**Background**
A city transport authority runs stations, clinics and offices with hard floors. It cannot staff the night cleaning, so it is tendering for a self-driving floor cleaning robot with a dock. The robot sweeps, scrubs and dries the floor, then returns to the dock for power and water. The bidder makes small cleaning machines in moulded plastic and sheet metal and would supply 2,000 sets a year.

**Goals**
- Clean 400 m² an hour, scrubbing a path at least 250 mm wide.
- Work 2.5 hours on a charge from a 25.9 V battery, at a mean draw of up to 450 W, and recharge within 3 hours.
- Carry at least 5 litres of usable clean water and 1 litre of dry litter. The clean and the dirty water may each weigh up to 7.5 kg.
- Refill, drain and charge at the dock with nobody present.
- Let cleaning staff change whatever brushes and wipes the floor, and empty the litter, without tools.

**Constraints**
- The robot passes a 700 mm gap with everything that sticks out, stands no higher than 750 mm at work, and weighs no more than 70 kg without water.
- It climbs 6 % ramps and crosses 10 mm door strips.
- It must not drive off stairs or platform edges. A bystander must be able to stop it at once, and one person must be able to push it away when it has failed.
- The dock is at most 650 mm wide and stands out at most 250 mm from the wall. It takes 100 to 240 V through an IEC 60320 C14 inlet, and water at up to 8 bar through 8 mm tube. Its drain is also 8 mm tube. A leak must not reach the mains parts.
- Floors are wet with detergent.
- The maker's deburring trough takes pieces up to 300 mm long. Longer ones are finished by hand, and that labour is short.

The designer's answer:

**What the buildings ask of the machine**

For strength and drive I take the worst allowed robot: 70 kg plus 15 kg of water, or 834 N. A 6 % ramp then pulls back with 50 N. Rolling takes about 17 N, and I allow 52 N for the drag of scrub roller, squeegee and mop. The wheels must push about 119 N.

**How wide the cleaning track can be**

From front to back come two side brushes, a sweep roller, a scrub roller, the squeegee and a mop roller. The rollers are 300 long. The squeegee is 356 long, so it gathers what the roller wets, and it ends 22 inside the tyres.

Rollers of 400 would clean more per pass. They would also push the tyres and flanks out by 50 a side. To reach as far past the flanks, the side brushes would have to follow, from 628 over both to 728, and fail the 700 gap. At 300 and 0.8 m/s the track covers 0.3 × 0.8 × 3,600 = 864 m² an hour before overlap and turns.

**Where the water sits**

Tanks at the front, with the battery behind, would put the water on the caster, where it adds no grip. I set both tanks side by side, 60 ahead of the drive axle. The caster touches the floor 282 ahead of the axle, so 79 % of the water's weight rests on the tyres. The battery lies low at the front.

Both tanks start as the same rotationally moulded polyethylene body with 4 mm walls, and only their openings differ. Three beads along each flank stiffen it against bulging. The clean tank holds 124 × 226 × 235 mm up to its full sensor, about 6.4 litres after the beads.

**Letting each head find the floor**

A rigid deck for scrub roller and mop is simpler. As the bristles wear, though, the deck sinks by up to 8 and would crush the mop's pile. So the mop trails on two arms, 80 long to its axis. They swing up 6 degrees, which gives 8.

Sweep head and deck each slide on two pins of 11.6 in 12 bushes. The right bush floats 1.5 each way, so the pins do not bind. The sweep head rides on two 32 wheels.

The deck's lift presses through a spring of 4.3 N/mm, which gives 39 to 82 N over 10 of stroke. With an estimated 36 N of deck weight, less 23 N that the squeegee springs carry, the scrub roller bears 52 to 95 N.

**Wheels with no room for a gearbox**

Between roller housing and tyre there are 44 mm, and a 42 mm gearmotor is 108.5 long. Hub motors fit.

- **Wheels:** 119 N at a 65 radius, shared by two, is 3.9 N m. Each motor is rated at 6.5 and peaks at 13. The 6 N m brakes hold 2 × 6 / 0.065 = 185 N against the ramp's 50.
- **Wheel brackets:** the tyre's middle stands 30 outside the middle of the 5 mm steel bracket. With all the weight on two wheels, 417 N × 30 = 12.5 N m bends the 38 × 5 section beside the axle hole to 79 MPa. S235 yields at 235.
- **Rollers:** belts of 24 to 30 teeth turn 840 rpm into 672 on the two brush rollers. At full load and a friction of 0.3, the scrub roller needs 95 × 0.3 × 0.035 = 1.0 N m. The drive is rated at 1.01, so the controller reads motor current and eases the spring.
- **Side brushes:** 10 N of bristle load at 130 radius and 0.3 friction takes 0.4 N m of the 1.5 available.
- **Lifts:** each self-locking screw gives 300 N, and the deck spring asks for 82.

**Frame and covers at 2,000 a year**

The frame is laser-cut and bent steel, because that needs no press tools, and pilot pins in its holes locate the uprights. The base is 3 mm and the uprights and shelves are 2 mm. Each long edge of the tank shelf has a 22 mm flange. Half of 147 N, spread over the 400 between the side frames, gives 3.7 N m, or 23 MPa in the flange alone. The roller housings are stainless, since they stay wet.

The covers are injection moulded, the large ones with 3 mm walls. Pegs and magnets hold those that come off by hand. The pegs of a side plate stand 371 apart, where 0.2 % of shrinkage scatter is 0.7 mm, so one of them sits in a slot with 1 of float each way.

**Mains pressure under a plastic tank**

The clean tank is filled in place through an 18 mm coupling in its floor. At 8 bar that coupling lifts with 254 mm² × 0.8 MPa = 204 N. A reducer in the dock cuts the pressure to 1 bar and the lift to 25 N, but it can fail. So a 3 mm steel clamp holds the tank down. 204 N at 37 from its screws is 7.5 N m, which puts 99 MPa in the section through the screw holes. But the coupling lies 49 inboard of the clamp's pad, so the lift also tips the tank. Whether it stays seated has to be worked out, or its inner edge needs a clamp too.

**Meeting the dock**

Two sprung contacts, two water nozzles and an infrared link share one block on the dock, and their counterparts share one on the robot. A rigid block would demand exact parking. The dock's block hangs on rubber mounts of 4 N/mm, and funnels lead the nozzles in. Being 8 off centre costs 32 N sideways.

In the dock a steel partition keeps the pump, valve and link below the charger and the mains inlet.

**Power, leads and hoses**

A 46 Ah pack would hold 1,191 Wh and, aged to 80 %, last 2.1 hours at 450 W. To last 2.5 hours at that age it takes 1,125 / (0.8 × 25.9) = 54.3 Ah. So the pack has 77 cells of 5 Ah, seven in series and eleven in parallel: 55 Ah, or 1,424 Wh. The cells are 21.7 across and 71 tall. They stand in six staggered rows, which take about 305 × 120 of the 360 × 130 case.

A 25 A charger refills it in 2.2 hours plus the final taper, through 4 mm² leads; 20 A would take 2.75. At 100 V and 90 % efficiency it draws 8.2 A through the inlet, which is rated at 10. The rollers' motor leads pass the base in grommets and hang in loops that follow the heads. Stretch hoses link the moving heads to tank and dust box. Two contactors in series cut the drive supply, one on each contact of the stop button.

**Seeing an edge in time**

Two sensors under the brow, 488 up, look 30 degrees down and meet the floor about 980 ahead of the caster. I estimate a stop from 0.8 m/s at 260 on dry floor and 390 on wet. When their echoes fail, in turns and in reverse, the robot keeps to 0.25 m/s and five short-range cliff sensors guard it.

**Order of assembly and service**

The nose with caster, bumper and brush motors is built as a unit and bolted under the base. The lifts go on from above; sweep head, wheels and deck follow from below. Then come the front and side uprights, shelves with their electronics, front shell, battery, rear bulkhead and rim. Tanks, dust box, lid and side covers go on last.

In service the right skirt pulls off, and for the mop the rear plate too. Thumb screws free the rollers' end plates, and the rollers draw out to the right. Side brushes pull off downward. The squeegee hangs on two thumb screws, and the dust bag lies under the lid.

**Check against the brief**

The changes called for below are not in the model yet: it still has the fixed rubber strips, and it lacks the scanner, a hand lift for the heads and sealed cable holes in the dock.

- **Area and path:** path met, 300. 400 m² an hour needs 46 % of the bare 864 in one pass; to be tested. Sweeping and scrubbing the same floor misses it: only one blower runs at a time, so that takes two passes and 93 % of 432, before overlap and turns. Running both at once has to be worked out against the 450 W.
- **Running time:** met. 2.5 hours at 450 W take 1,125 of the new pack's 1,424 Wh. Aged to 80 % it holds 1,140, too thin a margin to count as shown; runs on an aged pack must settle when to replace it.
- **Recharge in 3 hours:** to be tested, because of the taper.
- **Water and litter:** met, about 6 litres above the outlet and a 1.4 litre bag. The dirty tank stops at about 5 litres, so it can end a run before the clean one is empty. That leaves no margin on the 5 asked; if a full run falls short, its float and sensor must go higher.
- **Unattended docking:** to be tested.
- **Changes without tools:** met for rollers, brushes and bag. Missed for the sweep head's rubber strips, which are screwed or glued on. Before release the three that touch the floor need holders that open by hand, within reach from outside; the front one hangs 6 above it. Reach to the squeegee's screws is to be tested.
- **Gap and height:** met, 628 over the bristles and 675.
- **Mass:** budgeted at 53.8 kg, but my estimate of the pieces is nearer 61. Either is under 70; to be weighed.
- **Ramp:** met for torque; grip on wet floor to be tested.
- **Detergent:** open. The roller hoods are stainless, but bearing housings, belt pulleys and spray bar are bare aluminium, which alkaline cleaners attack. The authority has yet to name its detergents; if any is alkaline, these pieces must be stainless too.
- **Door strips:** the raised mop clears about 12 with its pile sprung back. The caster needs about 0.93 of its load as push; to be tested.
- **Edges:** to be tested.
- **Stopping by hand:** the button on top cuts wheels and brushes; the distance to a standstill is to be tested. The bumper's 8 of travel is far less than a stopping distance, so it softens a touch and does not prevent one. A safety-rated scanner low at the front must cut the drive before the robot touches anyone, from beyond the 390 of a wet stop; its place has to be worked out before release.
- **Pushing a failed robot:** met on the level and on ramps, missed over door strips with a dead pack. A knob opens both brakes without power, but the heads need current to rise, so with a dead pack they drag. That makes 17 + 52 = 69 N on the level and 119 N up a ramp, which one person can push. At a door strip the caster needs more, and the lowered cheeks, 8 to 10 above the floor and the deck's only 2 once its bristles are worn, catch on it. The heads need a lift that works by hand.
- **Dock:** size met, about 572 wide before the mains plug and 223 from the wall to the nozzle tips. An angled plug has to be chosen that fits in the 78 left. Water stays below the mains parts, but the partition's two cable holes must be sealed against spray. Inlet and tubes are as asked, and the reducer takes 10 bar.
- **Hand finishing:** not kept low. Base, cross member, nose plate, frames, bulkheads, shelves, handle guide, lidar beam, roller hoods and the dock's cabinet and panels all exceed 300. I order their blanks from the laser cutter already brushed, and the handle tubes, 397 long, and battery rails, 340, already deburred, at a higher price.

design.py (build123d, millimetres) builds the pieces and their assembly, and ends with product, the parts list, where each made piece names the folder of its shop programs. Its other words: bodies: what moves as one, the first standing still; joins: how the copies of a body hold; joints: a tree, each at 0 in the pose drawn; stops: copies that meet at the end of a range; couples: gears, screws, belts and cables; rolls: how it runs on the floor; springs: their two ends; cables: drawn only; order: each copy with the way it comes from, and how far; show: about six seconds of the product at work; along: threaded on before the wire is fixed; slings: cloth or cord fast to two bodies; carries: the load of its use; yearly: how many are made in a year; spec: the ratings, loads, sizes and flows of such a product; drives: what moves each axis; tools: tool points with their payload. Part 1 of 7:

FILE: design.py
"""X across, y backward, z up; the robot drives toward -y."""
import math
from collections import namedtuple
from functools import cache

from build123d import *


# ---------------------------------------------------------------- skin
WALL, THIN, SEAM = 3, 2.5, 1  # walls of large and small mouldings and the gap between covers
DRAFT, SHUT_OFF = 1, 3  # upright moulded walls lean by the first, and edges where the mould's halves shut on each other by the second
EDGE_BREAK = 0.3
CORNER_R, ROOT_R = 1.2, 0.8  # inside corners of mouldings: between walls, and at the roots of ribs and bosses
WAIST_Y, BACK_R = 170, 20000  # where the flanks are widest; bow of the back
Row = namedtuple("Row", "z half side_r front bow_r front_r rear rear_r")  # a level outline of eight arcs
HULL = [Row(110, 246.5, 3000, -260, 1500, 88, 296, 66), Row(160, 245, 3200, -262, 1400, 88, 296, 66),
        Row(250, 242.5, 4000, -268, 1150, 91, 296, 67), Row(345, 240, 5000, -276, 900, 96, 296, 69),
        Row(425, 237.5, 6500, -287, 740, 103, 296, 71), Row(480, 236, 8000, -304, 600, 115, 296, 73),
        Row(520, 235, 9000, -322, 510, 126, 296, 74), Row(575, 233.5, 9500, -346, 450, 138, 296, 75)]
FOOT = HULL[1]._replace(half=246)  # outline of band, skirts and bumper
BAND_Z, SHELL_Z, RIM_Z, CREASE_Z, PLATE_TOP, DECK_Z, RIM_TOP = 130, 158, 523, 536, 552, 560, 565
BAND_END = -160
BAND_STEPS = [(BAND_Z, -6), (139, -5.7), (144, -3), (155, -2.6), (SHELL_Z, -0.6)]  # (z, inset): a lower ridge with a shallower step above it
RIM = Row(RIM_Z, 239, 9000, -328, 490, 130, 296, 75)
LID = Row(567, 219, 15000, -316, 470, 132, 257, 55)  # where the crown starts
CROWN = [(0, 0), (8, 5), (22, 12), (48, 20), (85, 25.5), (125, 28), (165, 29.2), (205, 29.6)]  # (inset, rise)
WING = Row(563.5, 262, 15000, -100, 2000, 60, 258.5, 115)  # rear outline of the lid
WING_HALF, WING_Y, WING_OUT = 233.5, (8, 23), 22
BEAD_X, BEAD_Y, BEAD_TOP, BEAD_GROOVES = 176, 232, 571, (5.5, 10)  # the grooves run this far outside the lid's rear outline
SLANT = ((-114, 164), (23, PLATE_TOP))  # (y, z): front edge of a side plate
PLATE_END, PLATE_PROUD, PLATE_BEVEL = 268, 2.5, 1.8
PLATE_BEAD = [(131, 0), (132.5, -5.5), (135, -5.5), (143, -1)]  # (z, inset): along its foot it carries on the band's lower ridge
BEAD_CORE = [(134, 2), (135, -2.4), (141.5, 2)]  # the groove behind it
PLATE_TICK = (-80, 154, 182)  # y, from z, to z: a short seam
WINDOW_W, WINDOW_H, WINDOW_Z, WINDOW_LAP = 290, 160, 320, 7
DEPTH_Z, DEPTH_Y, DEPTH_W, DEPTH_H, DEPTH_RIM = 424, -286, 92, 18, (2.5, 1.2)  # depth camera: height, face, slot; width and height of its rim
EYE_D, EYE_AT = 14, (0, -295, 476)  # colour camera
CORNER_D, CORNER_AT, SCOOP = 26, (184, -240, 488), (10, 38)  # corner range sensors; how far the scoop that each looks down widens and drops
SOCKET_L, CORNER_DIP = 12, 30  # each corner sensor ranges on the floor this far below the level
BATTERY_DOOR = (-198, 310)  # front edge and top of the door in the right flank
LIGHT_AT, LIGHT_TILT, LIGHT_L, LIGHT_W, LIGHT_SEAT, LIGHT_H = (2, 358), 21.5, 286, 12, 226, 17
POD_AT, POD_TILT, FLANK_LEAN = (241.1, 186, 415), 32, 1.6
POD = [(0, 0, 126, 46, 9), (14, 8, 100, 40, 9), (26, 18, 68, 34.5, 9), (33, 26, 38, 31, 9)]  # (height, shift, length, width, corner)
POD_EYE = (18, 15, 56, 16)  # window: along, up, length, height
SKIRT_STEPS = [(36, -3), (56, -12), (122, -12.5), (BAND_Z - 0.5, -5.5)]
SKIRT_Y, SKIRT_GROOVES, ARCH_Z = (-151, 248), (96, 108), 90
SKIRT_COVER = (22, 60, 121)  # raised cover at its front end: length, from z, to z
BEZEL_HALF, STOP_Y, LIDAR_Y, BEZEL_PROUD = 54, 56, 160, 3.5
STOP_Z, STOP_WELL, PANEL_HOLE = 572, 37, 22.3  # IEC 60947-5-1 panel hole
TURRET_R, TURRET_Z, LIDAR_R, LIDAR_Z, LIDAR_TOP, RING_R = 52.5, 618, 38, 606, 675, 50
BUMPER_Z, BUMPER_TOP, BUMPER_TRAVEL, BUMPER_FLOAT = 42, 127, 8, 2.5  # it also floats to each side
COLLAR_STEPS = [(BUMPER_Z, -7), (116, -5), (BUMPER_TOP, 1)]
HOOD = (82, 76, 100, 24)  # radius at the foot and at the shoulder, height, shoulder radius
LOBE_Y, LOBE = -150, (188, 178, 98, 14)  # the nose stands ahead of the brow by more than the bumper's travel
NOSE_EYE, NOSE_WELL, NOSE_RING = (0, -283, 109), 13, (17, 116)  # floor and radius of the sensor's well; radius and top of the ring round it

# ---------------------------------------------------------------- running gear
WHEEL_D, WHEEL_W, WHEEL_X, AXLE_Y, AXLE_D, AXLE_FLATS = 130, 45, 200, 180, 14, 10  # WHEEL_X: inner face
CAP_D, CAP_H, CAP_SPOKES, CAP_FLAT = 104, 5, 5, 51.5
BRACKET_T, BRACKET_W, BRACKET_X, AXLE_L, RELEASE_UP = 5, 70, 195, 19, 17  # the wire that opens a brake enters RELEASE_UP above the axle
CASTER_Y, CASTER_D, CASTER_W, CASTER_TRAIL, CASTER_HOLES = -122, 75, 32, 20, (52, 52)
BRUSH_X, BRUSH_Y, BRUSH_R, TUFTS = 163, -224, 151, 72
HUB_R, HUB_Z, HEX, HEX_FLOOR, SHAFT_D = 48, 50, 17, 54, 8

# ---------------------------------------------------------------- frame and inside
SHEET, PLATE = 2, 3
BASE_Z, NOSE_Z = 155, 100  # top of the base, underside of the nose plate
BASE_HALF, APRON_Y, APRON_Z, APRON_STEP = 222, (-135, 250), 80, (-36, 100)  # APRON_STEP (y, z): behind it a hand reaches the rollers' doors
APRON_ARCH = [(112, APRON_STEP[1], 6), (140, 137, 20), (212, 137, 20), (238, 106, 3), (APRON_Y[1] + 1, 106)]  # (y, z, radius) over the wheel
FRAME_X, FRAME_Y, FRAME_TOP = 200, (-165, 250), DECK_Z - WALL
FACE_Y, REAR_Y, FACE_HALF = -237, 255, 165  # front faces of the two bulkheads
TANK_Z, DUST_Z, TRAY_Z = 262, 400, 292  # tops of the three shelves
TANK_X, TANK_Y, TANK_W, TANK_L, TANK_TOP, FOAM_T = 128, 120, 132, 234, 555, 4
FILL_D, PIPE_D, PIPE_WALL, HOSE_D, PORT_L = 100, 32, 1.5, 38, 46  # a hand goes through the filler
DUST_Y, DUST_W, DUST_L, DUST_TOP = -109, 220, 190, 550
DUST_IN, DUST_OUT, WET_IN, WET_OUT = (0, -50), (0, -152), (-96, 144), (-TANK_X, 56)
VALVE_Y, COUPLING_D, COUPLING_TOP, COUPLING_DOWN, SOCKET_H = (206, 36), 18, 18, 12, 14  # couplings in the tanks' floors, and their sockets: both halves close when parted
CLAMP_X, CLAMP_Y, CLAMP_PAD = (172, FRAME_X + 22), (45, 105), 10  # the clean tank is filled in place, and a clamp holds it down against the water's pressure
TANK_SWITCH = (95, 66)  # the clean tank's floor presses it
COUPLINGS = [(TANK_X, VALVE_Y[0]), (TANK_X, VALVE_Y[1]), (-TANK_X, VALVE_Y[0])]  # feed, refill, drain
EXHAUST_OFF, EXHAUST_D = 64, 30  # the wet blower blows down through the base, beside itself
BATTERY, BATTERY_Y, MAT, BAY = (360, 130, 112), -125, 6, (-50, 280)  # BAY: (y, z) of the opening that it slides out of
BATTERY_PLAY, PAD_FIT, RAIL_Y = 2, 3, (-172, -94)  # room in the straps; its end pads as squeezed; the rails that it slides on
MEMBER_Y, MEMBER_HALF = -92, 215  # the cross member takes the caster's load to the aprons
ROLLER_L, CHEEK_X = 300, 153  # scrubbing width; inner face of the end plates
SWEEP, SCRUB, MOP = (-9, 35), (86, 35), (264, 27)  # roller axes (y, z); z is their radius
BELT_PITCH, SMALL_TEETH, LARGE_TEETH, BELT_C, BELT_W, BELT_SET = 3, 24, 30, 71.94, 9, 0.5  # HTD 225-3M-9; each motor shifts by BELT_SET to tension it
SWEEP_LEAN, SCRUB_LEAN, MOP_LEAN = -26, 26, -5  # of each belt from upright
HOOD_Z, LIFT, GUIDE_X, GUIDE_D, GUIDE_Z, FOOT_T = 77, 25, 126, 12, (112, 182), 5
GUIDE_PLAY, GUIDE_FLOAT = 0.4, 1.5  # each head is located by its left pin; the right one floats this far each way across
LIFTS, GUIDE_Y, HAT_Z = [(70, 5), (0, 132)], (5, 175), 105  # lift rods and guide pins of sweep head and deck; top of the hat that the sweep head hangs by
FLOAT, LOWER = 18, 10  # each head floats on its lift rod; at work the rod goes up to LOWER further, so that the head rests on the floor
DOWN_D, DOWN_WIRE, DOWN_COILS, DOWN_FREE = 18, 2, 8, 53
GAUGE_D, GAUGE_HOLES = 32, [(-35, 16), (35, 18)]  # the sweep head rides on two wheels; (y from its roller, z) of their seats for a new and for a worn roller
MOP_PIVOT, MOP_STOP, MOP_SWING = (184, MOP[1]), 25, (-8, 6)  # the mop trails the deck on two arms, 11 down and 8 up; its stop pins lie MOP_STOP behind the pivots
SQUEEGEE_HALF, SQUEEGEE_Z, BLADE_H, SQUEEGEE_DROP, SQUEEGEE_RISE = 176, (12, 23), 20, 6, 8  # it is sprung down from the deck, and rises as the scrub roller wears
FRONT_ARC, REAR_ARC, APEX = (156, 685), (190, 324), (0, 173)  # its blades: y on the centre line, radius. They close toward the ends and lead the water to APEX
HINGE_X, HINGE_Y, HINGE_Z, LID_OPEN = 86, 264.5, 566, 85
HANDLE_X, HANDLE_Y, TUBE_D, HANDLE_TRAVEL, LOWER_GUIDE_Z, BRAKE_Z = 150, 282, 12, 250, 457, 497
GRIP_HALF, GRIP_Y, GRIP_Z, GRIP_KEYS = 172, (273, 297), (567, 591), (-105, -35, 35, 105)
SMALL_WAY_D, HOSE_WALL = 16, 2.2  # cable holes in 2 mm sheet; wall of the dust hose
KEY_D, LAMP_D, NOSE_THREAD, FITTING_D = 10, 6, 16, 14  # threads of parts that a ring nut holds
LINK_Z, CONTACT_X, WATER_X, BLOCK = 205, 20, 66, (170, 44, 30)  # where robot and dock meet
LINK_WINDOW, LINK_FLOAT = (76, 40), 8  # the steel stays this clear of the contacts; the nozzles stop the dock's block this far off centre
BUFFER_D, BUFFER = 15, 30  # the dock's side gives on four soft rubber mounts, 4 N/mm across in all
FUNNEL_R, FUNNEL_ANGLE = 13, 30  # mouth and half angle of the funnels that lead the nozzles in
MAIN_SWITCH, RELEASE, RELEASE_D, RELEASE_H = (160, -110), (160, -58), 28, 40  # under the lid: main switch and the knob that opens both wheel brakes

# ---------------------------------------------------------------- dock
DOCK_HALF, DOCK_Y, DOCK_D, DOCK_R, DOCK_H = 282, 388, 166, 33, 682
DOCK_FRONT, DOCK_BACK = DOCK_Y - DOCK_D / 2, DOCK_Y + DOCK_D / 2
PLINTH_Z, CAP_Z, DOCK_OPEN = (5, 18), 666, 205
GREEN_X, RED_X, GREY_X, LAMPS = -67, 67, 223, ((-135, 390), (25, 450))
PANEL_W, PANEL_H, PANEL_Z = 120, 120, 602
GRAB_W, GRAB_H, GRAB_Z = 96, 36, 580
FAN_Z, FAN, FAN_HOLES, INLET_Z, INLET = 358, 80, 71.5, 275, (27.5, 20)  # 80 fan; IEC 60320 C14 cut-out
PARTITION_Z, WALL_GAP, ANCHOR_Z, ANCHOR_HALF = 255, 25, 600, 115  # water stays below the partition; the dock hangs on a wall by its bracket

# ---------------------------------------------------------------- places
X, Y, Z = Vector(1, 0, 0), Vector(0, 1, 0), Vector(0, 0, 1)
SIDES = (1, -1)  # left, right
UP = (Align.CENTER, Align.CENTER, Align.MIN)


def facing(way, point):
    """A place at point whose z looks along way."""
    return Plane(point, x_dir=Y if abs(way.X) > 0.9 else X, z_dir=way).location


def motor_at(axis, lean):
    return axis[0] + BELT_C * math.sin(math.radians(lean)), axis[1] + BELT_C * math.cos(math.radians(lean))


DRIVES = [(SWEEP, SWEEP_LEAN), (SCRUB, SCRUB_LEAN), (MOP, MOP_LEAN)]
ROLLER_AT = [facing(X, (CHEEK_X, *axis)) for axis, _ in DRIVES]
MOTOR_AT = [facing(X, (CHEEK_X, *motor_at(*drive))) for drive in DRIVES]
IDLER_AT = [facing(X, (-CHEEK_X - PLATE, *axis)) for axis, _ in DRIVES]
BELT_AT = [p * Rot(0, 0, -lean) for p, (_, lean) in zip(ROLLER_AT, DRIVES)]
WHEEL_AT = [facing(s * X, (s * WHEEL_X, AXLE_Y, WHEEL_D / 2)) for s in SIDES]
BRACKET_AT = [Pos(s * BRACKET_X, AXLE_Y, BASE_Z - PLATE) * Rot(0, 0, 90 - 90 * s) for s in SIDES]
BRUSH_AT = [Pos(s * BRUSH_X, BRUSH_Y) for s in SIDES]
BRUSH_MOTOR_AT = [facing(-Z, (s * BRUSH_X, BRUSH_Y, NOSE_Z + PLATE)) for s in SIDES]
LIGHT_PLACE = [Plane((s * LIGHT_SEAT, *LIGHT_AT), x_dir=Z.rotate(Axis.X, -LIGHT_TILT), z_dir=s * X).location for s in SIDES]
POD_PLACE = Pos(*POD_AT) * Rot(0, -FLANK_LEAN, 0) * Plane((0, 0, 0), x_dir=(-Z).rotate(Axis.X, POD_TILT), z_dir=X).location
PORT_AT = [Pos(0, SWEEP[0], HOOD_Z), facing(-Z, (*DUST_IN, DUST_Z - SHEET)), facing(-Z, (*WET_IN, TANK_Z - SHEET))]
FAN_AT = [facing(-Z, (*DUST_OUT, DUST_Z - SHEET)), facing(-Z, (*WET_OUT, TANK_Z - SHEET)) * Rot(0, 0, -90)]
# The two corner sensors find an edge 980 ahead of the caster; the stop from 0.8 m/s takes 260 on a dry floor and 390 on a wet one. Without both of their echoes,
# and in turns and in reverse, the robot keeps to 0.25 m/s and stops within 55. At that speed five cliff sensors guard it: they look down from the bumper's nose,
# 210 ahead of the caster; from behind each wheel; and from each apron, outside the middle of the tyre's track.
CLIFF_AT = [facing(-Z, p) for p in ((0, -313, 88), (203, 264, BASE_Z - PLATE), (-203, 264, BASE_Z - PLATE))]
SIDE_CLIFF_AT = [facing(s * X, (s * BASE_HALF, -58, 92)) * Rot(0, 0, 90 - 90 * s) for s in SIDES]
PILLARS = [(s * x, y) for s in SIDES for x, y in ((62, -204), (70, -112))]
CUPS = [(s * x, y) for s in SIDES for x, y in ((96, -222), (200, -183))]  # where the bumper slides
SPRING_X, SPRING_Y, SPRING_Z, SPRING_L, SPRING_FREE, SPRING_D, SPRING_WIRE = 125, -168, 115, 28, 36, 12, 1.2
FORK_AT = [Pos(s * 26, -200, NOSE_Z + PLATE) for s in SIDES]
PUMP_AT, VALVE_AT, SPEAKER_AT = Pos(118, 83, BASE_Z), Pos(56, 96, BASE_Z), Pos(-3, 62, BASE_Z)
RELEASE_AT, TANK_SWITCH_AT = Pos(*RELEASE, DECK_Z), Pos(*TANK_SWITCH, TANK_Z)
SERVO_AT, COMPUTER_AT = facing(-Z, (-155, -109, DUST_Z - SHEET)) * Rot(0, 0, 90), Pos(-128, -141, TRAY_Z)  # ahead of the tanks and above their shelf
POWER_AT = [Pos(x, -52, TRAY_Z) for x in (-168, -122, -76)]  # main fuse and the two contactors
BOARD, DOCK_BOARD, BOARD_T, BOARD_LIFT = (150, 176), (110, 80), 1.6, 8
BOARD_AT = Pos(115, -110, TRAY_Z + BOARD_LIFT)
PLUGS = {"battery": (-52, 70), "charge": (-30, 70), "drive": (52, 78), "stop": (8, 81), "contactors": (10, 71), "enable": (30, 81), "dust blower": (38, 63), "wet blower": (60, 63),
         **{name: (60, 44 - 14 * k) for k, name in enumerate(("sweep", "scrub", "mop", "left brush", "right brush", "pump", "valve", "deck lift", "sweep lift"))},
         **{name: (-64, 38 - 9 * k) for k, name in enumerate(("link", "keys", "clean low", "clean full", "dirty full", "left light", "right light"))},
         **{name: (14 * k - 56, -81) for k, name in enumerate(("right corner", "front cliff", "right bumper", "left bumper", "nose", "left corner", "left rear cliff", "left cliff"))},
         **{name: (14 * k - 56, -72) for k, name in enumerate(("right cliff", "right rear cliff"))},
         **{name: (16, -37 - 9 * k) for k, name in enumerate(("tank", "leak", "deck pulses"))},
         "release": (-27, -72), "computer": (-60, -28)}  # on the power board
DOCK_PLUGS = {"charger": (40, 23), "contacts": (40, -23), "pump": (-32, -21), "valve": (-7, -21), "fan": (18, -21), "keys": (-30, 32), "keypad": (-30, 21),
              "link": (-45, 9), "leak": (-45, -1)}
FUSE_AT, LIGHT_PLUG = (-48, 52), (-46, 0)
BLOCK_AT = facing(Y, (0, REAR_Y + SHEET, LINK_Z))
DOCK_BLOCK_AT = facing(Y, (0, DOCK_FRONT + SHEET + BUFFER, LINK_Z))
BATTERY_STOP_AT = [Pos(s * (BATTERY[0] / 2 + PAD_FIT), BATTERY_Y, BASE_Z) * Rot(0, 0, 90 - 90 * s) for s in SIDES]
SOCKET_AT = [facing(-Z, (x, y, TANK_Z - SHEET)) for x, y in COUPLINGS]
EXHAUST_AT = FAN_AT[1] * Pos(0, EXHAUST_OFF)
CHARGER_AT, DOCK_BOARD_AT = facing(-Y, (70, DOCK_BACK, 400)), facing(-Y, (-125, DOCK_BACK - BOARD_LIFT, 470))
DOCK_PUMP_AT, DOCK_VALVE_AT, REDUCER_AT = (facing(-Y, (x, DOCK_BACK, z)) for x, z in ((-110, 130), (100, 130), (162, 70)))
DOCK_END = facing(X, (DOCK_HALF, DOCK_Y, 0))
ANCHOR_AT = facing(Y, (0, DOCK_BACK + SHEET, ANCHOR_Z)) * Rot(0, 0, 90)

# ---------------------------------------------------------------- screws
# Machine screws, set screws and plain nuts in the robot go in with medium threadlocker. Those under the base are stainless, as are the clinch nuts there.
# seats: under the heads, z out of the work; grip: what they clamp; sheet: what lies between that and a clinch nut, if they have one
Screws = namedtuple("Screws", "kind seats grip sheet")
KINDS = {"M3x5": (3, 5), "M3x6": (3, 6), "M3x8": (3, 8), "M4x6": (4, 6), "M4x8": (4, 8), "M4x10": (4, 10), "M4x12": (4, 12), "M5x8": (5, 8), "M5x12": (5, 12),
         "M5x16": (5, 16), "knurled": (4, 8), "2.9x9.5": (2.9, 9.5), "4.2x13": (4.2, 13), "4.2x16": (4.2, 16), "5.5x16": (5.5, 16)}
CLEARANCE = {3: 3.4, 4: 4.5, 5: 5.5, 6: 6.6, 2.9: 3.4, 4.2: 4.5, 5.5: 5.8}
PILOT = {2.9: 2.4, 4.2: 3.5, 5.5: 4.3}
CLINCH = {3: (4.2, 6.3, 1.5), 4: (5.4, 7.9, 2), 5: (6.4, 8.7, 2), 6: (8.7, 11, 4)}  # hole, diameter, height
SCREWS = []


def screws(kind, grip, seats, sheet=0):
    SCREWS.append(Screws(kind, list(seats), grip, sheet))
    return SCREWS[-1]


def at(way, points):
    return [facing(way, p) for p in points]


def both(points):
    return [(s * x, *rest) for s in SIDES for x, *rest in points]


def flanks(x, points):
    """Seats that look outward on both sides."""
    return [facing(s * X, (s * x, y, z)) for s in SIDES for y, z in points]


def grid(w, l):
    return [(i * w / 2, j * l / 2) for i in SIDES for j in SIDES]


def ring(d, count, start=0):
    return [(d / 2 * math.cos(a), d / 2 * math.sin(a)) for a in (math.radians(start + 360 * k / count) for k in range(count))]


def on(places, points, z, way=Z):
    """Seats at the same points of several placed pieces."""
    return [place * facing(way, (x, y, z)) for place in places for x, y in points]


BRACKET_HOLES, CAP_HOLES, HUB_HOLES = [(-x, y) for x in (28, 44) for y in (-24, 24)], ring(26, 3), ring(76, 3)
MOTOR_HOLES, BRUSH_MOTOR_HOLES, HOUSING_HOLES = ring(32, 4, 45), ring(28, 4, 45), ring(35, 3, 90)
IDLER_HOLES, PORT_HOLES, FAN_MOUNT, GUIDE_HOLES = [(-14, 45), (14, 45)], ring(58, 3, 60), ring(84, 3, 90), ring(32, 2, 90)
LIFT_HOLES, LIDAR_HOLES, CLIFF_HOLES, FORK_HOLES = grid(50, 50), ring(52, 3, 90), ring(30, 2), ring(32, 2)
PUMP_HOLES, VALVE_HOLES, SPEAKER_HOLES, SERVO_HOLES, COMPUTER_HOLES = grid(56, 40), ring(36, 2), ring(66, 2), grid(110, 58), grid(110, 100)
LIGHT_HOLES, POD_HOLES, BLOCK_HOLES, CHARGER_HOLES = ring(LIGHT_L + 16, 2), [(-40, 0), (-24, 0)], grid(92, 30), grid(200, 90)
BOARD_HOLES, DOCK_BOARD_HOLES = [*grid(BOARD[0] - 12, BOARD[1] - 12), (-38, 12), (20, -68)], grid(DOCK_BOARD[0] - 12, DOCK_BOARD[1] - 12)
FIXED_LEAF, MOVING_LEAF = both([(12, 16)]), both([(12, -33), (12, -45)])
GUARD_HOLES, SOCKET_HOLES, STOP_HOLES, POWER_HOLES = [(0, 27.5), (0, 40)], ring(40, 2), [(22, -15), (22, 15)], ring(46, 2, 90)
ANCHOR_HOLES, REDUCER_HOLES, RELEASE_HOLES = ring(2 * ANCHOR_HALF + 24, 2, 90), ring(42, 2, 90), ring(44, 2)
HINGE_AT = [Pos(s * HINGE_X, HINGE_Y, HINGE_Z) for s in SIDES]
GUIDE_AT, LIFT_AT = [Pos(s * GUIDE_X, y) for y in GUIDE_Y for s in SIDES], [Pos(x, y) for x, y in LIFTS]
TANK_PLACE = [Pos(s * TANK_X, TANK_Y) for s in SIDES]
BLADE_HOLES, BLADE_Z, TROUGH = [(x, 0) for x in (-130, -45, 45, 130)], 26, 41  # TROUGH: half the width of the front roller's hood
MOUTH = 6  # air and grit go in under its front strip, and larger litter folds it back
BLADE_AT = [Plane((0, SWEEP[0] + s * TROUGH, BLADE_Z + up), x_dir=-s * X, z_dir=s * Y).location for s, up in ((1, 0), (-1, MOUTH))]
BAR_Z, THUMB_HOLES, SQUEEGEE_PINS = SQUEEGEE_Z[1] + PLATE, both([(100, 161.5)]), both([(70, 200)])  # the pins stand where the blades' drag balances their thrust
LOW_Z, CLEAN_FULL_Z, DIRTY_FULL_Z = TANK_Z + 40, 505, 465
LEVEL_AT = [*at(-Y, [(TANK_X, REAR_Y, LOW_Z), (TANK_X, REAR_Y, CLEAN_FULL_Z)]), facing(-Y, (-TANK_X - 48, REAR_Y, DIRTY_FULL_Z)) * Rot(0, 0, 90)]
RIGHT_POD_PLACE = Pos(-POD_AT[0], *POD_AT[1:]) * Rot(0, FLANK_LEAN, 0) * Plane((0, 0, 0), x_dir=(-Z).rotate(Axis.X, POD_TILT), z_dir=-X).location
OUTSIDE, TAB_X = CHEEK_X + PLATE, CHEEK_X - 1.5  # outer faces of the cheeks, and of the deck's tabs that carry the mop
GAUGE_AT = [facing(s * X, (s * x, SWEEP[0] + y, z)) for y, z in GAUGE_HOLES[:1] for s, x in zip(SIDES, (OUTSIDE, OUTSIDE + PLATE))]  # on the drive cheek and on the door
MOP_PIN_AT = flanks(TAB_X, [MOP_PIVOT, (MOP_PIVOT[0] + MOP_STOP, MOP_PIVOT[1])])  # pivot and stop of each arm

BRACKET_SCREWS = screws("M5x8", PLATE, on(BRACKET_AT, BRACKET_HOLES, PLATE))
CAP_SCREWS = screws("M3x8", THIN, on(WHEEL_AT, CAP_HOLES, WHEEL_W - 1 + THIN))
CASTER_SCREWS = screws("M5x8", THIN, on([Pos(0, CASTER_Y)], grid(*CASTER_HOLES), NOSE_Z - THIN, -Z), PLATE)
MEMBER_SCREWS = screws("M4x8", PLATE, at(Z, both([(x, MEMBER_Y + 15, BASE_Z) for x in (60, 165)])), PLATE)
PILLAR_FEET = screws("M5x12", PLATE, on([Pos()], PILLARS, NOSE_Z, -Z))
PILLAR_HEADS = screws("M5x12", PLATE, on([Pos()], PILLARS, BASE_Z))
BRUSH_MOTOR_SCREWS = screws("M3x8", PLATE, on(BRUSH_MOTOR_AT, BRUSH_MOTOR_HOLES, PLATE))
HUB_SCREWS = screws("2.9x9.5", THIN, on(BRUSH_AT, HUB_HOLES, HUB_Z + THIN))
SPIGOT_SCREWS = screws("M4x6", 0, at(-Y, both([(SPRING_X, SPRING_Y - PLATE, SPRING_Z)])), PLATE)  # their heads seat the springs
LEVEL_SCREWS = screws("M3x6", 2, on(LEVEL_AT, CLIFF_HOLES, 2), SHEET)
SOCKET_SCREWS = screws("M3x8", SHEET, on(SOCKET_AT, SOCKET_HOLES, -SHEET, -Z))
FORK_SCREWS = screws("M3x5", 2, on(FORK_AT, FORK_HOLES, 2))
NOSE_CLIFF_SCREWS = screws("2.9x9.5", 2, on(CLIFF_AT[:1], CLIFF_HOLES, 2))
CLIFF_SCREWS = screws("M3x5", 2, on([*CLIFF_AT[1:], *SIDE_CLIFF_AT], CLIFF_HOLES, 2))
MOTOR_SCREWS = [screws("M4x8", PLATE, on([p], MOTOR_HOLES, PLATE)) for p in MOTOR_AT]
BELT_GUARD_SCREWS = [screws("M3x6", WALL, on([p], GUARD_HOLES, PLATE + WALL)) for p in BELT_AT]
HOUSING_SCREWS = [screws("M3x6", THIN, on([p], HOUSING_HOLES, PLATE + THIN)) for p in ROLLER_AT]
IDLER_SCREWS = [screws("knurled", PLATE, on([p], IDLER_HOLES, -PLATE, -Z)) for p in IDLER_AT]  # captive; undone by hand to draw a roller out
STUB_SCREWS = [screws("M4x8", PLATE, on([p], [(0, 0)], -PLATE, -Z)) for p in IDLER_AT]
SQUEEGEE_SCREWS = screws("knurled", PLATE, on([Pos()], THUMB_HOLES, BAR_Z))  # the squeegee then drops and draws out behind
BLADE_SCREWS = [screws("M4x8", SHEET + PLATE, on([p], BLADE_HOLES, SHEET + PLATE), SHEET) for p in BLADE_AT]
PIN_SCREWS = screws("M5x16", SHEET + FOOT_T, on(GUIDE_AT, [(0, 0)], HOOD_Z - SHEET, -Z))
GUIDE_SCREWS = screws("M3x8", 5, on(GUIDE_AT, GUIDE_HOLES, BASE_Z + 5))
LIFT_SCREWS = screws("M4x10", 5, on(LIFT_AT, LIFT_HOLES, BASE_Z + 5), PLATE)
PORT_SCREWS = [screws("M4x8", WALL, on([p], PORT_HOLES, WALL), SHEET) for p in PORT_AT]
FAN_SCREWS = [screws("M4x8", SHEET, on([p], FAN_MOUNT, -SHEET, -Z)) for p in FAN_AT]
PUMP_SCREWS = screws("M3x6", 3, on([PUMP_AT], PUMP_HOLES, 3))
VALVE_SCREWS = screws("M3x6", 3, on([VALVE_AT], VALVE_HOLES, 3))
SPEAKER_SCREWS = screws("M3x6", 3, on([SPEAKER_AT], SPEAKER_HOLES, 3))
SERVO_SCREWS = screws("M3x8", 3, on([SERVO_AT], SERVO_HOLES, 3), SHEET)
POWER_SCREWS = screws("M4x8", 3, on(POWER_AT, POWER_HOLES, 3), SHEET)
COMPUTER_SCREWS = screws("M4x8", 3, on([COMPUTER_AT], COMPUTER_HOLES, 3), SHEET)
BOARD_SCREWS = screws("M3x8", BOARD_T, on([BOARD_AT], BOARD_HOLES, BOARD_T))
STRAP_X, STRAP_FOOT = 110, BATTERY[1] / 2 + BATTERY_PLAY + 15
STRAP_SCREWS = screws("M4x8", SHEET, at(Z, both([(STRAP_X, BATTERY_Y + s * STRAP_FOOT, BASE_Z + SHEET) for s in SIDES])), PLATE)
BATTERY_STOP_SCREWS = screws("M3x5", SHEET, on(BATTERY_STOP_AT, STOP_HOLES, SHEET))
FRAME_SCREWS = screws("M4x8", SHEET, at(Z, both([(FRAME_X - 12, y, BASE_Z + SHEET) for y in (-35, 110, 232)])), PLATE)
TANK_SHELF_SCREWS = screws("M4x6", SHEET, flanks(FRAME_X + SHEET, [(y, TANK_Z - 14) for y in (20, 215)]), SHEET)
DUST_SHELF_SCREWS = screws("M4x6", SHEET, flanks(FRAME_X + SHEET, [(y, DUST_Z - 14) for y in (-150, -25)]), SHEET)
TRAY_SCREWS = screws("M4x6", SHEET, flanks(FRAME_X + SHEET, [(y, TRAY_Z + 12) for y in (-150, -40)]), SHEET)
REAR_SCREWS = screws("M4x6", SHEET, flanks(FRAME_X + SHEET, [(REAR_Y - 13, z) for z in (300, 520)]), SHEET)
REAR_FOOT_SCREWS = screws("M4x8", SHEET, at(Z, both([(176, REAR_Y + 16, BASE_Z + SHEET)])), PLATE)
FACE_FOOT_SCREWS = screws("M4x8", SHEET, at(Z, both([(x, FACE_Y + 14, BASE_Z + SHEET) for x in (25, 80)])), PLATE)
BAND_SCREWS = screws("M3x6", WALL, at(Z, both([(55, -247, SHELL_Z), (213, -174, SHELL_Z)])))
SHELL_SCREWS = screws("4.2x13", SHEET, at(Y, both([(157, FACE_Y + SHEET, 450)])))  # driven from behind, before the rear bulkhead goes in
DISPLAY_SCREWS = screws("M4x8", SHEET, on([facing(Y, (0, FACE_Y, WINDOW_Z))], grid(200, 100), SHEET))
DEPTH_SCREWS = screws("2.9x9.5", 2, at(Y, both([(DEPTH_W / 2 + 10, DEPTH_Y + 18, DEPTH_Z)])))
RIM_SCREWS = screws("M4x8", WALL, at(Z, both([(FRAME_X + 14, y, DECK_Z) for y in (120, 200)])), SHEET)
CLAMP_SCREWS = screws("M4x8", PLATE, at(Z, [(FRAME_X + 14, y, FRAME_TOP + PLATE) for y in (CLAMP_Y[0] + 10, CLAMP_Y[1] - 10)]), SHEET)
RELEASE_SCREWS = screws("M4x12", 3 + WALL, on([RELEASE_AT], RELEASE_HOLES, 3))  # with lock nuts
BROW_SCREWS = screws("M4x8", WALL, at(Z, both([(130, FACE_Y - 12, DECK_Z)])), SHEET)
BEZEL_SCREWS = screws("4.2x16", SHEET + WALL, at(-Z, both([(32, y, FRAME_TOP - SHEET) for y in (104, 222)])))
BEAM_SCREWS = screws("M4x6", SHEET, at(Y, both([(24, REAR_Y + SHEET, FRAME_TOP - 18)])), SHEET)
LIDAR_SCREWS = screws("M3x8", THIN, on([Pos(0, LIDAR_Y)], LIDAR_HOLES, LIDAR_Z - THIN, -Z))
HINGE_SCREWS = screws("M4x10", 2 * WALL, on(HINGE_AT, FIXED_LEAF, DECK_Z + 3 - HINGE_Z), SHEET)
LID_SCREWS = screws("4.2x13", 3, on(HINGE_AT, MOVING_LEAF, DECK_Z + 0.4 - HINGE_Z, -Z))
LOWER_GUIDE_SCREWS = screws("M4x6", SHEET, at(Y, both([(x, REAR_Y + 2 * SHEET, LOWER_GUIDE_Z + 19) for x in (40, 115)])), SHEET)
LIGHT_SCREWS = [screws("2.9x9.5", BOARD_T + 2, on([p], LIGHT_HOLES, -BOARD_T - 2, -Z)) for p in LIGHT_PLACE]
POD_SCREWS = [screws("2.9x9.5", WALL, on([p], POD_HOLES, -WALL - 0.1, -Z)) for p in (POD_PLACE, RIGHT_POD_PLACE)]
BLOCK_SCREWS = screws("M4x12", SHEET, on([BLOCK_AT], BLOCK_HOLES, -SHEET, -Z))
TERMINAL_SCREWS = screws("M5x8", 1, on([BLOCK_AT], both([(CONTACT_X, 0)]), -1, -Z))
DOCK_BLOCK_SCREWS = screws("M4x6", SHEET, on([DOCK_BLOCK_AT], BLOCK_HOLES, -SHEET - BUFFER, -Z))
END_Z = (PLINTH_Z[1] + 2, CAP_Z - 2)  # outer faces of the dock's end plates
DOCK_CAP_SCREWS = screws("4.2x13", SHEET, on([Pos(0, DOCK_Y)], grid(330, 90), END_Z[1] - SHEET, -Z))
EARTH_AT = [Pos(130, DOCK_Y - 35, PARTITION_Z + 2), facing(-Y, (60, DOCK_BACK - 2, 285))]  # top of the earth terminals of cabinet and back panel
ANCHOR_SCREWS = screws("M4x8", SHEET, on([ANCHOR_AT], ANCHOR_HOLES, SHEET), SHEET)
BACK_SCREWS = screws("M4x6", SHEET, at(Y, both([(DOCK_OPEN + 12, DOCK_BACK + SHEET, z) for z in (70, 340, 610)])), SHEET)
CHARGER_SCREWS = screws("M4x8", SHEET, on([CHARGER_AT], CHARGER_HOLES, -SHEET, -Z))
DOCK_PUMP_SCREWS = screws("M3x8", 3, on([DOCK_PUMP_AT], PUMP_HOLES, 3), SHEET)
DOCK_VALVE_SCREWS = screws("M3x8", 3, on([DOCK_VALVE_AT], VALVE_HOLES, 3), SHEET)
REDUCER_SCREWS = screws("M3x8", 3, on([REDUCER_AT], REDUCER_HOLES, 3), SHEET)
DOCK_BOARD_SCREWS = screws("M3x8", BOARD_T, on([DOCK_BOARD_AT], DOCK_BOARD_HOLES, BOARD_T))
GUARD_SCREWS = screws("5.5x16", SHEET + 1.6, on([DOCK_END * Pos(0, FAN_Z)], grid(FAN_HOLES, FAN_HOLES), 1.6))
INLET_SCREWS = screws("M3x8", 3, on([DOCK_END * Pos(0, INLET_Z)], ring(40, 2), 3), SHEET)

# Clinched pilot pins locate the four uprights on the base, and carry each shelf while it is screwed.
PILOT_D, PILOT_L, PILOT_SEAT = 6, 10, 6.4
BASE_PILOTS = both([(FRAME_X - 12, 0), (FRAME_X - 12, 140), (52, FACE_Y + 14), (120, REAR_Y + 16)])
SHELF_PILOTS = {z: [(y, z - drop) for y in ys] for z, drop, ys in ((TANK_Z, 20, (50, 185)), (DUST_Z, 20, (-130, -60)), (TRAY_Z, SHEET + PILOT_D / 2, (-150, -40)))}
PILOT_AT = [*on([Pos()], BASE_PILOTS, BASE_Z - PLATE), *(facing(-s * X, (s * (FRAME_X + SHEET), y, z)) for s in SIDES for pins in SHELF_PILOTS.values() for y, z in pins)]

# Side plates, skirts, battery door and rear plate come off by hand: pegs carry them, magnets draw them to the steel.
MAGNET_D, PEG_D, PEG_FLOAT = 12, 10, 1  # of two pegs that stand far apart, one floats this far each way in a slot
PLATE_MAGNETS, PLATE_PEGS = [(-36, 182), (95, 530), (218, 532), (218, 182)], [(20, 182), (150, 530)]
SKIRT_MAGNETS, SKIRT_PEGS = [(-118, 112), (82, 112), (239, 116)], [(-85, 112), (50, 112)]
REAR_MAGNETS, REAR_PEGS = both([(185, 200), (185, 505)]), both([(185, 350)])
PLATE_MAGNET_AT = [at(-s * X, [(s * (FRAME_X + SHEET), y, z) for y, z in PLATE_MAGNETS]) for s in SIDES]
SKIRT_MAGNET_AT = [at(-s * X, [(s * BASE_HALF, y, z) for y, z in SKIRT_MAGNETS]) for s in SIDES]
SHELL_MAGNET_AT, SHELL_PEGS = at(Y, both([(115, FACE_Y, 200)])), at(Y, both([(85, FACE_Y, 200)]))  # these hold the front shell's foot
REAR_MAGNET_AT = at(-Y, [(x, REAR_Y + SHEET, z) for x, z in REAR_MAGNETS])
DOOR_PEGS = [(-132, 296), (-86, 296)]
DOOR_MAGNET_AT = at(X, [(-FRAME_X - SHEET, -109, 296), (-BATTERY[0] / 2 - PAD_FIT - SHEET, BATTERY_Y - 12, 174)])  # on the frame and on the battery's stop


# ---------------------------------------------------------------- features that many pieces share
def plan(row, inset=0.0, z=None):
    """The outline of a row: bowed front, flanks and back, joined by four round corners."""
    z = row.z if z is None else z
    side = Vector(row.half - row.side_r, WAIST_Y, z)
    edges, ends = [], []
    for centre, big, small, way in ((Vector(0, row.front + row.bow_r, z), row.bow_r, row.front_r, -1), (Vector(0, row.rear - BACK_R, z), BACK_R, row.rear_r, 1)):
        a, b, span = row.side_r - small, big - small, centre - side
        along, unit = (a * a - b * b + span.length ** 2) / (2 * span.length), span.normalized()
        corner = side + unit * along + Z.cross(unit) * (way * math.sqrt(a * a - along * along))
        normals = (corner - centre).normalized(), (corner - side).normalized()
        start, middle, end = (corner + n * (small - inset) for n in (normals[0], (normals[0] + normals[1]).normalized(), normals[1]))
        ends.append((centre + Y * (way * (big - inset)), start, middle, end))
    (nose, *fore), (tail, *aft) = ends
    waist = side + ((fore[2] + aft[2]) / 2 - side).normalized() * (row.side_r - inset)
    half = [*fore, waist, *aft[::-1]]
    points = [*half, tail, *(Vector(-p.X, p.Y, z) for p in half[::-1]), nose, fore[0]]
    return Wire([Edge.make_three_point_arc(*points[k:k + 3]) for k in range(0, 16, 2)])


@cache
def hull(inset=0.0):
    return Solid.make_loft([plan(row, inset) for row in HULL])


def stepped(row, steps, inset=0.0):
    """A body on one outline whose wall goes in and out by steps of (z, inset)."""
    return Solid.make_loft([plan(row, step + inset, z) for z, step in steps], ruled=True)


def cuboid(x, y, z):
    return Solid.make_box(x[1] - x[0], y[1] - y[0], z[1] - z[0], Plane((x[0], y[0], z[0])))


ANY = (-700, 700)


def rounded(w, l, r, z=0.0, x=0.0, y=0.0):
    wire = Wire.make_rect(w, l)
    return Pos(x, y, z) * wire.fillet_2d(r, wire.vertices())


def tapered(w, l, r, z0, z1, x=0.0, y=0.0, draft=DRAFT):
    """A block with round corners, w by l at z0, that narrows toward z1."""
    less = abs(z1 - z0) * math.tan(math.radians(draft))
    return Solid.make_loft([rounded(w, l, r, z0, x, y), rounded(w - 2 * less, l - 2 * less, r - less, z1, x, y)], ruled=True)


def outline(points):
    """A face from corners (u, v) or (u, v, radius)."""
    wire = Wire.make_polygon([(p[0], p[1], 0) for p in points])
    face = Face(wire)
    for p in points:
        if len(p) > 2:
            face = face.fillet_2d(p[2], [min(face.vertices(), key=lambda v: math.dist((v.X, v.Y), p[:2]))])
    return face


def across(points, x=ANY):
    """The outline of corners (y, z), drawn through the product along x."""
    return Solid.extrude(Plane.YZ.offset(x[0]) * outline(points), X * (x[1] - x[0]))


def turned(points):
    """The solid of revolution about z of corners (r, z)."""
    return Solid.revolve(Plane.XZ * outline(points), 360, Axis.Z)


def post(d, bore, length, pocket=None):
    """A drafted hollow boss: its tip is at z = 0 and it grows toward -z. pocket: (diameter, depth) in the tip."""
    lean = length * math.tan(math.radians(0.6))
    tip = [(pocket[0] / 2, 0), (pocket[0] / 2, -pocket[1]), (bore / 2, -pocket[1])] if pocket else [(bore / 2, 0)]
    return turned([(d / 2, 0), *tip, (bore / 2 - lean, -length), (d / 2 + lean, -length)])


def level_edges(shape, *heights):
    return [e for e in shape.edges() if any(abs((e @ 0).Z - z) + abs((e @ 0.5).Z - z) < 0.01 for z in heights)]


def posts(places, shape, within, root=0):
    """Bosses at these places, ended inside the wall that they stand on, and rounded into it by root."""
    add([solid for p in places for solid in ((p * shape) & within).solids()])
    if root:
        fillet(edges(Select.NEW), root)


def bosses(pattern, within, length=70, root=0):
    d = KINDS[pattern.kind][0]
    posts([p * Pos(0, 0, -pattern.grip) for p in pattern.seats], post(2 * d + 0.4, PILOT[d], length), within, root)


def bore(places, d, depth, above=1.0):
    add([p * Solid.make_cylinder(d / 2, depth + above, Plane((0, 0, -depth))) for p in places], mode=Mode.SUBTRACT)


def clear(*patterns):
    for p in patterns:
        bore(p.seats, CLEARANCE[KINDS[p.kind][0]], p.grip + 1)


def tap(*patterns):
    """Threads, or the seats of clinch nuts."""
    for p in patterns:
        d, length = KINDS[p.kind]
        bore(p.seats, CLINCH[d][0] if p.sheet else d, length + 1)


def motor_seat(place, boss, holes, d):
    """The hole for a motor's boss in a plate, with an open slot to each screw."""
    with BuildSketch(Plane(place).offset(-1)) as seat:
        Circle(boss / 2)
        for x, y in holes:
            SlotCenterPoint((x / 2, y / 2), (x, y), d)
    extrude(seat.sketch, amount=PLATE + 2, mode=Mode.SUBTRACT)


def through(points, d, z=0.0, depth=50):
    """Holes down from height z, at (x, y)."""
    bore([Pos(x, y, z) for x, y in points], d, depth, above=0)


def flange(start, end, back, way, height, t=SHEET):
    """A flange bent at a radius of one thickness. start to end is its outer corner, from which the sheet runs along back and the flange along way."""
    start, end, root = Vector(start), Vector(end), 1 - math.sqrt(0.5)
    p = [start + back * u + way * v for u, v in ((4 * t, 0), (2 * t, 0), (2 * t * root, 2 * t * root), (0, 2 * t), (0, height),
                                                 (t, height), (t, 2 * t), (t + t * root, t + t * root), (2 * t, t), (4 * t, t))]
    edges = [Edge.make_three_point_arc(*p[1:4]), Edge.make_three_point_arc(*p[6:9]), *(Edge.make_line(p[a], p[b]) for a, b in ((0, 1), (3, 4), (4, 5), (5, 6), (8, 9), (9, 0)))]
    add(Solid.extrude(Face(Wire(edges)), end - start))


def mirrored(part):
    with BuildPart() as other:
        add(part.mirror(Plane.YZ))
    return other.part


# ---------------------------------------------------------------- covers
@cache
def crown(drop=0.0):
    """The body under the lid's surface, lowered by drop: a shallow facet all round, then the dome."""
    rows = []
    for inset, rise in CROWN:
        k = 1 - inset / LID.half
        rows.append(Row(LID.z + rise - drop, LID.half * k, LID.side_r, LID.front + 1.15 * inset, LID.bow_r * k, LID.front_r * k, LID.rear - inset, LID.rear_r * k))
    facet = stepped(LID, [(540, -WING_OUT - 1), (WING.z - 1.5 - drop, -WING_OUT), (LID.z - drop, 0)])
    dome = Solid.make_loft([plan(row) for row in rows])
    skin = [f for body in (facet, dome) for f in body.faces() if abs(f.center().Z - LID.z + drop) > 0.01]
    return Solid(Shell(skin)).fix()


def lid_outline(gap=0.0):
    """The lid from above: narrow inside the brow, wide over the side plates."""
    x, (y0, y1) = WING_HALF + gap, WING_Y
    wings = outline([(200, y0 - 20 - gap), (x, y1 - gap), (x, 400), (-x, 400), (-x, y1 - gap), (-200, y0 - 20 - gap)])
    fore = Face(plan(LID, -1.5 - gap, 0)) & outline([(300, 100), (-300, 100), (-300, -400), (300, -400)])
    return (fore + (Face(plan(WING, -gap, 0)) & wings)).faces()[0]

def tongue(gap=0.0, z=0.0, end=400):
    """The outline of the lidar bezel."""
    r = BEZEL_HALF + gap
    a, b, c, d = Vector(r, end, z), Vector(r, STOP_Y, z), Vector(-r, STOP_Y, z), Vector(-r, end, z)
    return Wire([Edge.make_line(a, b), Edge.make_three_point_arc(b, (0, STOP_Y - r, z), c), Edge.make_line(c, d), Edge.make_line(d, a)])


def make_lid():
    with BuildPart() as lid:
        add(crown())
        add(crown(WALL) + cuboid(ANY, ANY, (500, DECK_Z - 2)), mode=Mode.SUBTRACT)
        extrude(lid_outline(), amount=700, dir=Z, mode=Mode.INTERSECT)
        extrude(Face(tongue(1.5)), amount=700, dir=Z, mode=Mode.SUBTRACT)
        bosses(LID_SCREWS, crown(WALL / 2))
        posts(at(-Z, both([(100, -268, DECK_Z)])), post(10, 6, 40), crown(WALL / 2))  # it shuts on these
    return lid.part


def top_rounded(body, r):
    return body.fillet(r, body.faces().sort_by(Axis.Z)[-1].edges()) if r else body


def rim_body(wall=0.0, r=0.0):
    """The top rim as a solid, or with wall the room under it, whose upper corners are rounded by r."""
    low = RIM_Z - 5 * bool(wall)
    brow = Solid.make_loft([plan(RIM, wall - 0.3, low), plan(RIM, wall * 1.1, CREASE_Z), plan(LID, wall * 1.2 - 4.5, RIM_TOP)], ruled=True)
    brow = top_rounded(brow & cuboid(ANY, ANY, (0, DECK_Z - wall if wall else 700)), r) & cuboid(ANY, (-700, 60), ANY)
    back = top_rounded(stepped(RIM, [(CREASE_Z + 5 - wall, wall - 0.4), (DECK_Z - wall, wall)]), r) & cuboid(ANY, (SLANT[1][0] - 3 + wall, 700), ANY)
    bead = stepped(RIM, [(DECK_Z - 2 * WALL, 0.6 + wall), (BEAD_TOP - 4 - wall, 1 + wall), (BEAD_TOP - wall, 4 + wall)])
    bead -= stepped(WING, [(DECK_Z - 8, -1.5), (DECK_Z + 22, -2)], -wall)
    beads = [bead & tapered(120 - 2 * wall, 120 - 2 * wall, 6, DECK_Z - 9, DECK_Z + 20, s * (BEAD_X + 60), BEAD_Y + 60) for s in SIDES]
    return brow + back + [top_rounded(bead, r) for bead in beads]


def finger_notch():
    """Fingers get under the lid's right wing here."""
    return tapered(40, 70, 8, DECK_Z - 12, DECK_Z + 1, -FRAME_X - 42, 66, -SHUT_OFF)


def make_top_rim():
    (y0, z0), (y1, z1) = SLANT
    with BuildPart() as rim:
        add(rim_body())
        add(rim_body(WALL, WALL / 3), mode=Mode.SUBTRACT)
        for out in BEAD_GROOVES:
            outer, inner = (stepped(WING, [(BEAD_TOP - 0.8 - (s < 0), -s * 0.5), (BEAD_TOP + 1 + (s < 0), -s * 1.6)], -out) for s in SIDES)
            add(outer - inner, mode=Mode.SUBTRACT)
        bed = stepped(LID, [(DECK_Z, -2.5), (DECK_Z + 8, -2.8)])  # the lid lies in it
        add(bed.fillet(ROOT_R, level_edges(bed, DECK_Z)) & cuboid(ANY, (-700, 100), ANY), mode=Mode.SUBTRACT)
        add(cuboid(ANY, (WING_Y[0], 100), (DECK_Z, 700)), mode=Mode.SUBTRACT)
        add(across([(y1 - SEAM - 14, z1 - 40), (y1 - SEAM, z1 + SEAM), (400, z1 + SEAM), (400, z1 - 40)]), mode=Mode.SUBTRACT)  # room for the side plates
        with BuildSketch(Plane.XY.offset(DECK_Z + 1)):  # the tanks and the dust box lift out here
            with Locations(*TANK_PLACE):
                RectangleRounded(TANK_W + 8, TANK_L + 8, 16)
            with Locations((0, DUST_Y)):
                RectangleRounded(DUST_W + 8, DUST_L + 8, 22)
        extrude(amount=-WALL - 2, mode=Mode.SUBTRACT)
        through([(0, STOP_Y)], 46, DECK_Z + 1)
        through([(0, LIDAR_Y)], 24, DECK_Z + 1)
        through([MAIN_SWITCH], PANEL_HOLE, DECK_Z + 1)
        through([RELEASE], RELEASE_D + 0.4, DECK_Z + 1)
        cut_out(Plane.XY.offset(FRAME_TOP), span(CLAMP_X[0], CLAMP_X[1] + 1, CLAMP_Y[0] - 1, CLAMP_Y[1] + 1, 4), t=WALL)  # the tank's clamp lies on the steel
        through(both([(HANDLE_X, HANDLE_Y)]), 18.4, DECK_Z + 1, WALL + 1.5)
        add(finger_notch(), mode=Mode.SUBTRACT)
        clear(RIM_SCREWS, BROW_SCREWS, BEZEL_SCREWS, HINGE_SCREWS, RELEASE_SCREWS)
    return rim.part


def bezel_body(wall=0.0, corner=0.0):
    """The lidar bezel as a solid, or with wall the room under it, whose upper corners are rounded by corner."""
    end = WING.rear - wall
    body = Solid.make_loft([tongue(-wall, DECK_Z - wall, end), tongue(-wall - 0.7, DECK_Z + 45, end - 0.8)], ruled=True) & crown(wall - BEZEL_PROUD)
    top, r, floor = TURRET_Z - wall, TURRET_R - wall, LIDAR_Z - wall
    turret = turned([(0, 585), (r, 585), (r - 0.6, top, max(3 - wall, corner)), (0, top)])
    lidar_well = turned([(0, floor), (LIDAR_R + 2.5 + wall, floor, CORNER_R + wall), (LIDAR_R + 2.8 + wall, 630), (0, 630)])
    stop_well = Pos(0, STOP_Y) * turned([(0, STOP_Z - wall), (STOP_WELL - 5 + wall, STOP_Z - wall, 4 + wall), (STOP_WELL + 1 + wall, 605), (0, 605)])
    body, turret = body - stop_well, Pos(0, LIDAR_Y) * (turret - lidar_well)
    if corner:
        roof = [f for f in body.faces() if f.normal_at().Z > 0.5 and f.center().Z > STOP_Z]
        body = body.fillet(corner, [e for f in roof for e in f.edges() if sum(e.is_same(o) for g in roof for o in g.edges()) == 1])
        turret = turret.fillet(corner, turret.faces().sort_by(Axis.Z)[-1].inner_wires()[0].edges())
    return body + turret


def make_lidar_bezel():
    with BuildPart() as bezel:
        add(bezel_body())
        fillet([e for e in bezel.edges() if all(abs(math.dist(tuple(e @ u)[:2], (0, LIDAR_Y)) - TURRET_R) < 0.4 for u in (0, 0.3, 0.5)) and e.length > TURRET_R], ROOT_R)
        add(bezel_body(THIN, THIN / 3), mode=Mode.SUBTRACT)
        bosses(BEZEL_SCREWS, crown(THIN / 2 - BEZEL_PROUD), root=ROOT_R)
        through([(0, STOP_Y)], PANEL_HOLE, STOP_Z + 1)
        through([(0, LIDAR_Y)], 20, LIDAR_Z + 1)
        clear(LIDAR_SCREWS)
    return bezel.part


def make_lidar_ring():
    with BuildPart() as guard:
        add(turned([(LIDAR_R + 0.5, -5), (LIDAR_R + 2.4, -5), (LIDAR_R + 2.5, 0), (RING_R, 0), (RING_R, 2.8, 1.6), (LIDAR_R + 0.3, 2.8)]))
    return guard.part


def window_prism(less=0.0):
    return facing(-Y, (0, -200, WINDOW_Z)) * Solid.extrude(Face(rounded(WINDOW_W - 2 * less, WINDOW_H - 2 * less, 14 - less)), Z * 150)


SENSOR_AT = [(facing(-Y, EYE_AT), EYE_D, (0, 0)), *((facing(-Y, p), CORNER_D, SCOOP) for p in both([CORNER_AT]))]


def mouth(d, scoop, wall=0.0):
    """The opening in front of a round sensor, grown by wall."""
    (wider, drop), r = scoop, d / 2 + wall
    lean = 0.12 * wall * bool(drop)
    return Solid.make_loft([Pos(0, -down, z) * Wire.make_ellipse(a + wide, a + down + 0.01) for a, wide, down, z in ((r - 1, 0, lean, 0), (r + 1, wider, drop + lean, 70))], ruled=True)


def socket(d, scoop, wall):
    """The well that a round sensor looks out of: with wall its outside, without the way through it."""
    r, depth = d / 2 + wall, SOCKET_L + (not wall)
    return [turned([(0, -depth), (r - 0.08 * wall, -depth), (r, 0), (0, 0)]), Pos(0, 0, -wall) * mouth(d, scoop, 1.4 * wall)]


def hand_fixings(magnets, pegs, within, root=0):
    posts(magnets, post(MAGNET_D + 4, MAGNET_D - 2, 60, (MAGNET_D + 0.1, 3)), within, root)
    posts([p * Pos(0, 0, 6) for p in pegs], post(PEG_D, PEG_D - 4, 70), within, root)


def front_edge():
    """The corners (y, z) of the front shell, seen from the side."""
    (y0, z0), (y1, z1) = SLANT
    slope, top = (y1 - y0) / (z1 - z0), RIM_Z - 0.3  # it draws off forward under the brow
    return [(-400, SHELL_Z + 0.3), (y0 - SEAM - 8, SHELL_Z + 3), (y0 - SEAM - 1, z0), (y0 - SEAM - 1 + slope * (top - 4 - z0), top - 4), (-400, top)]
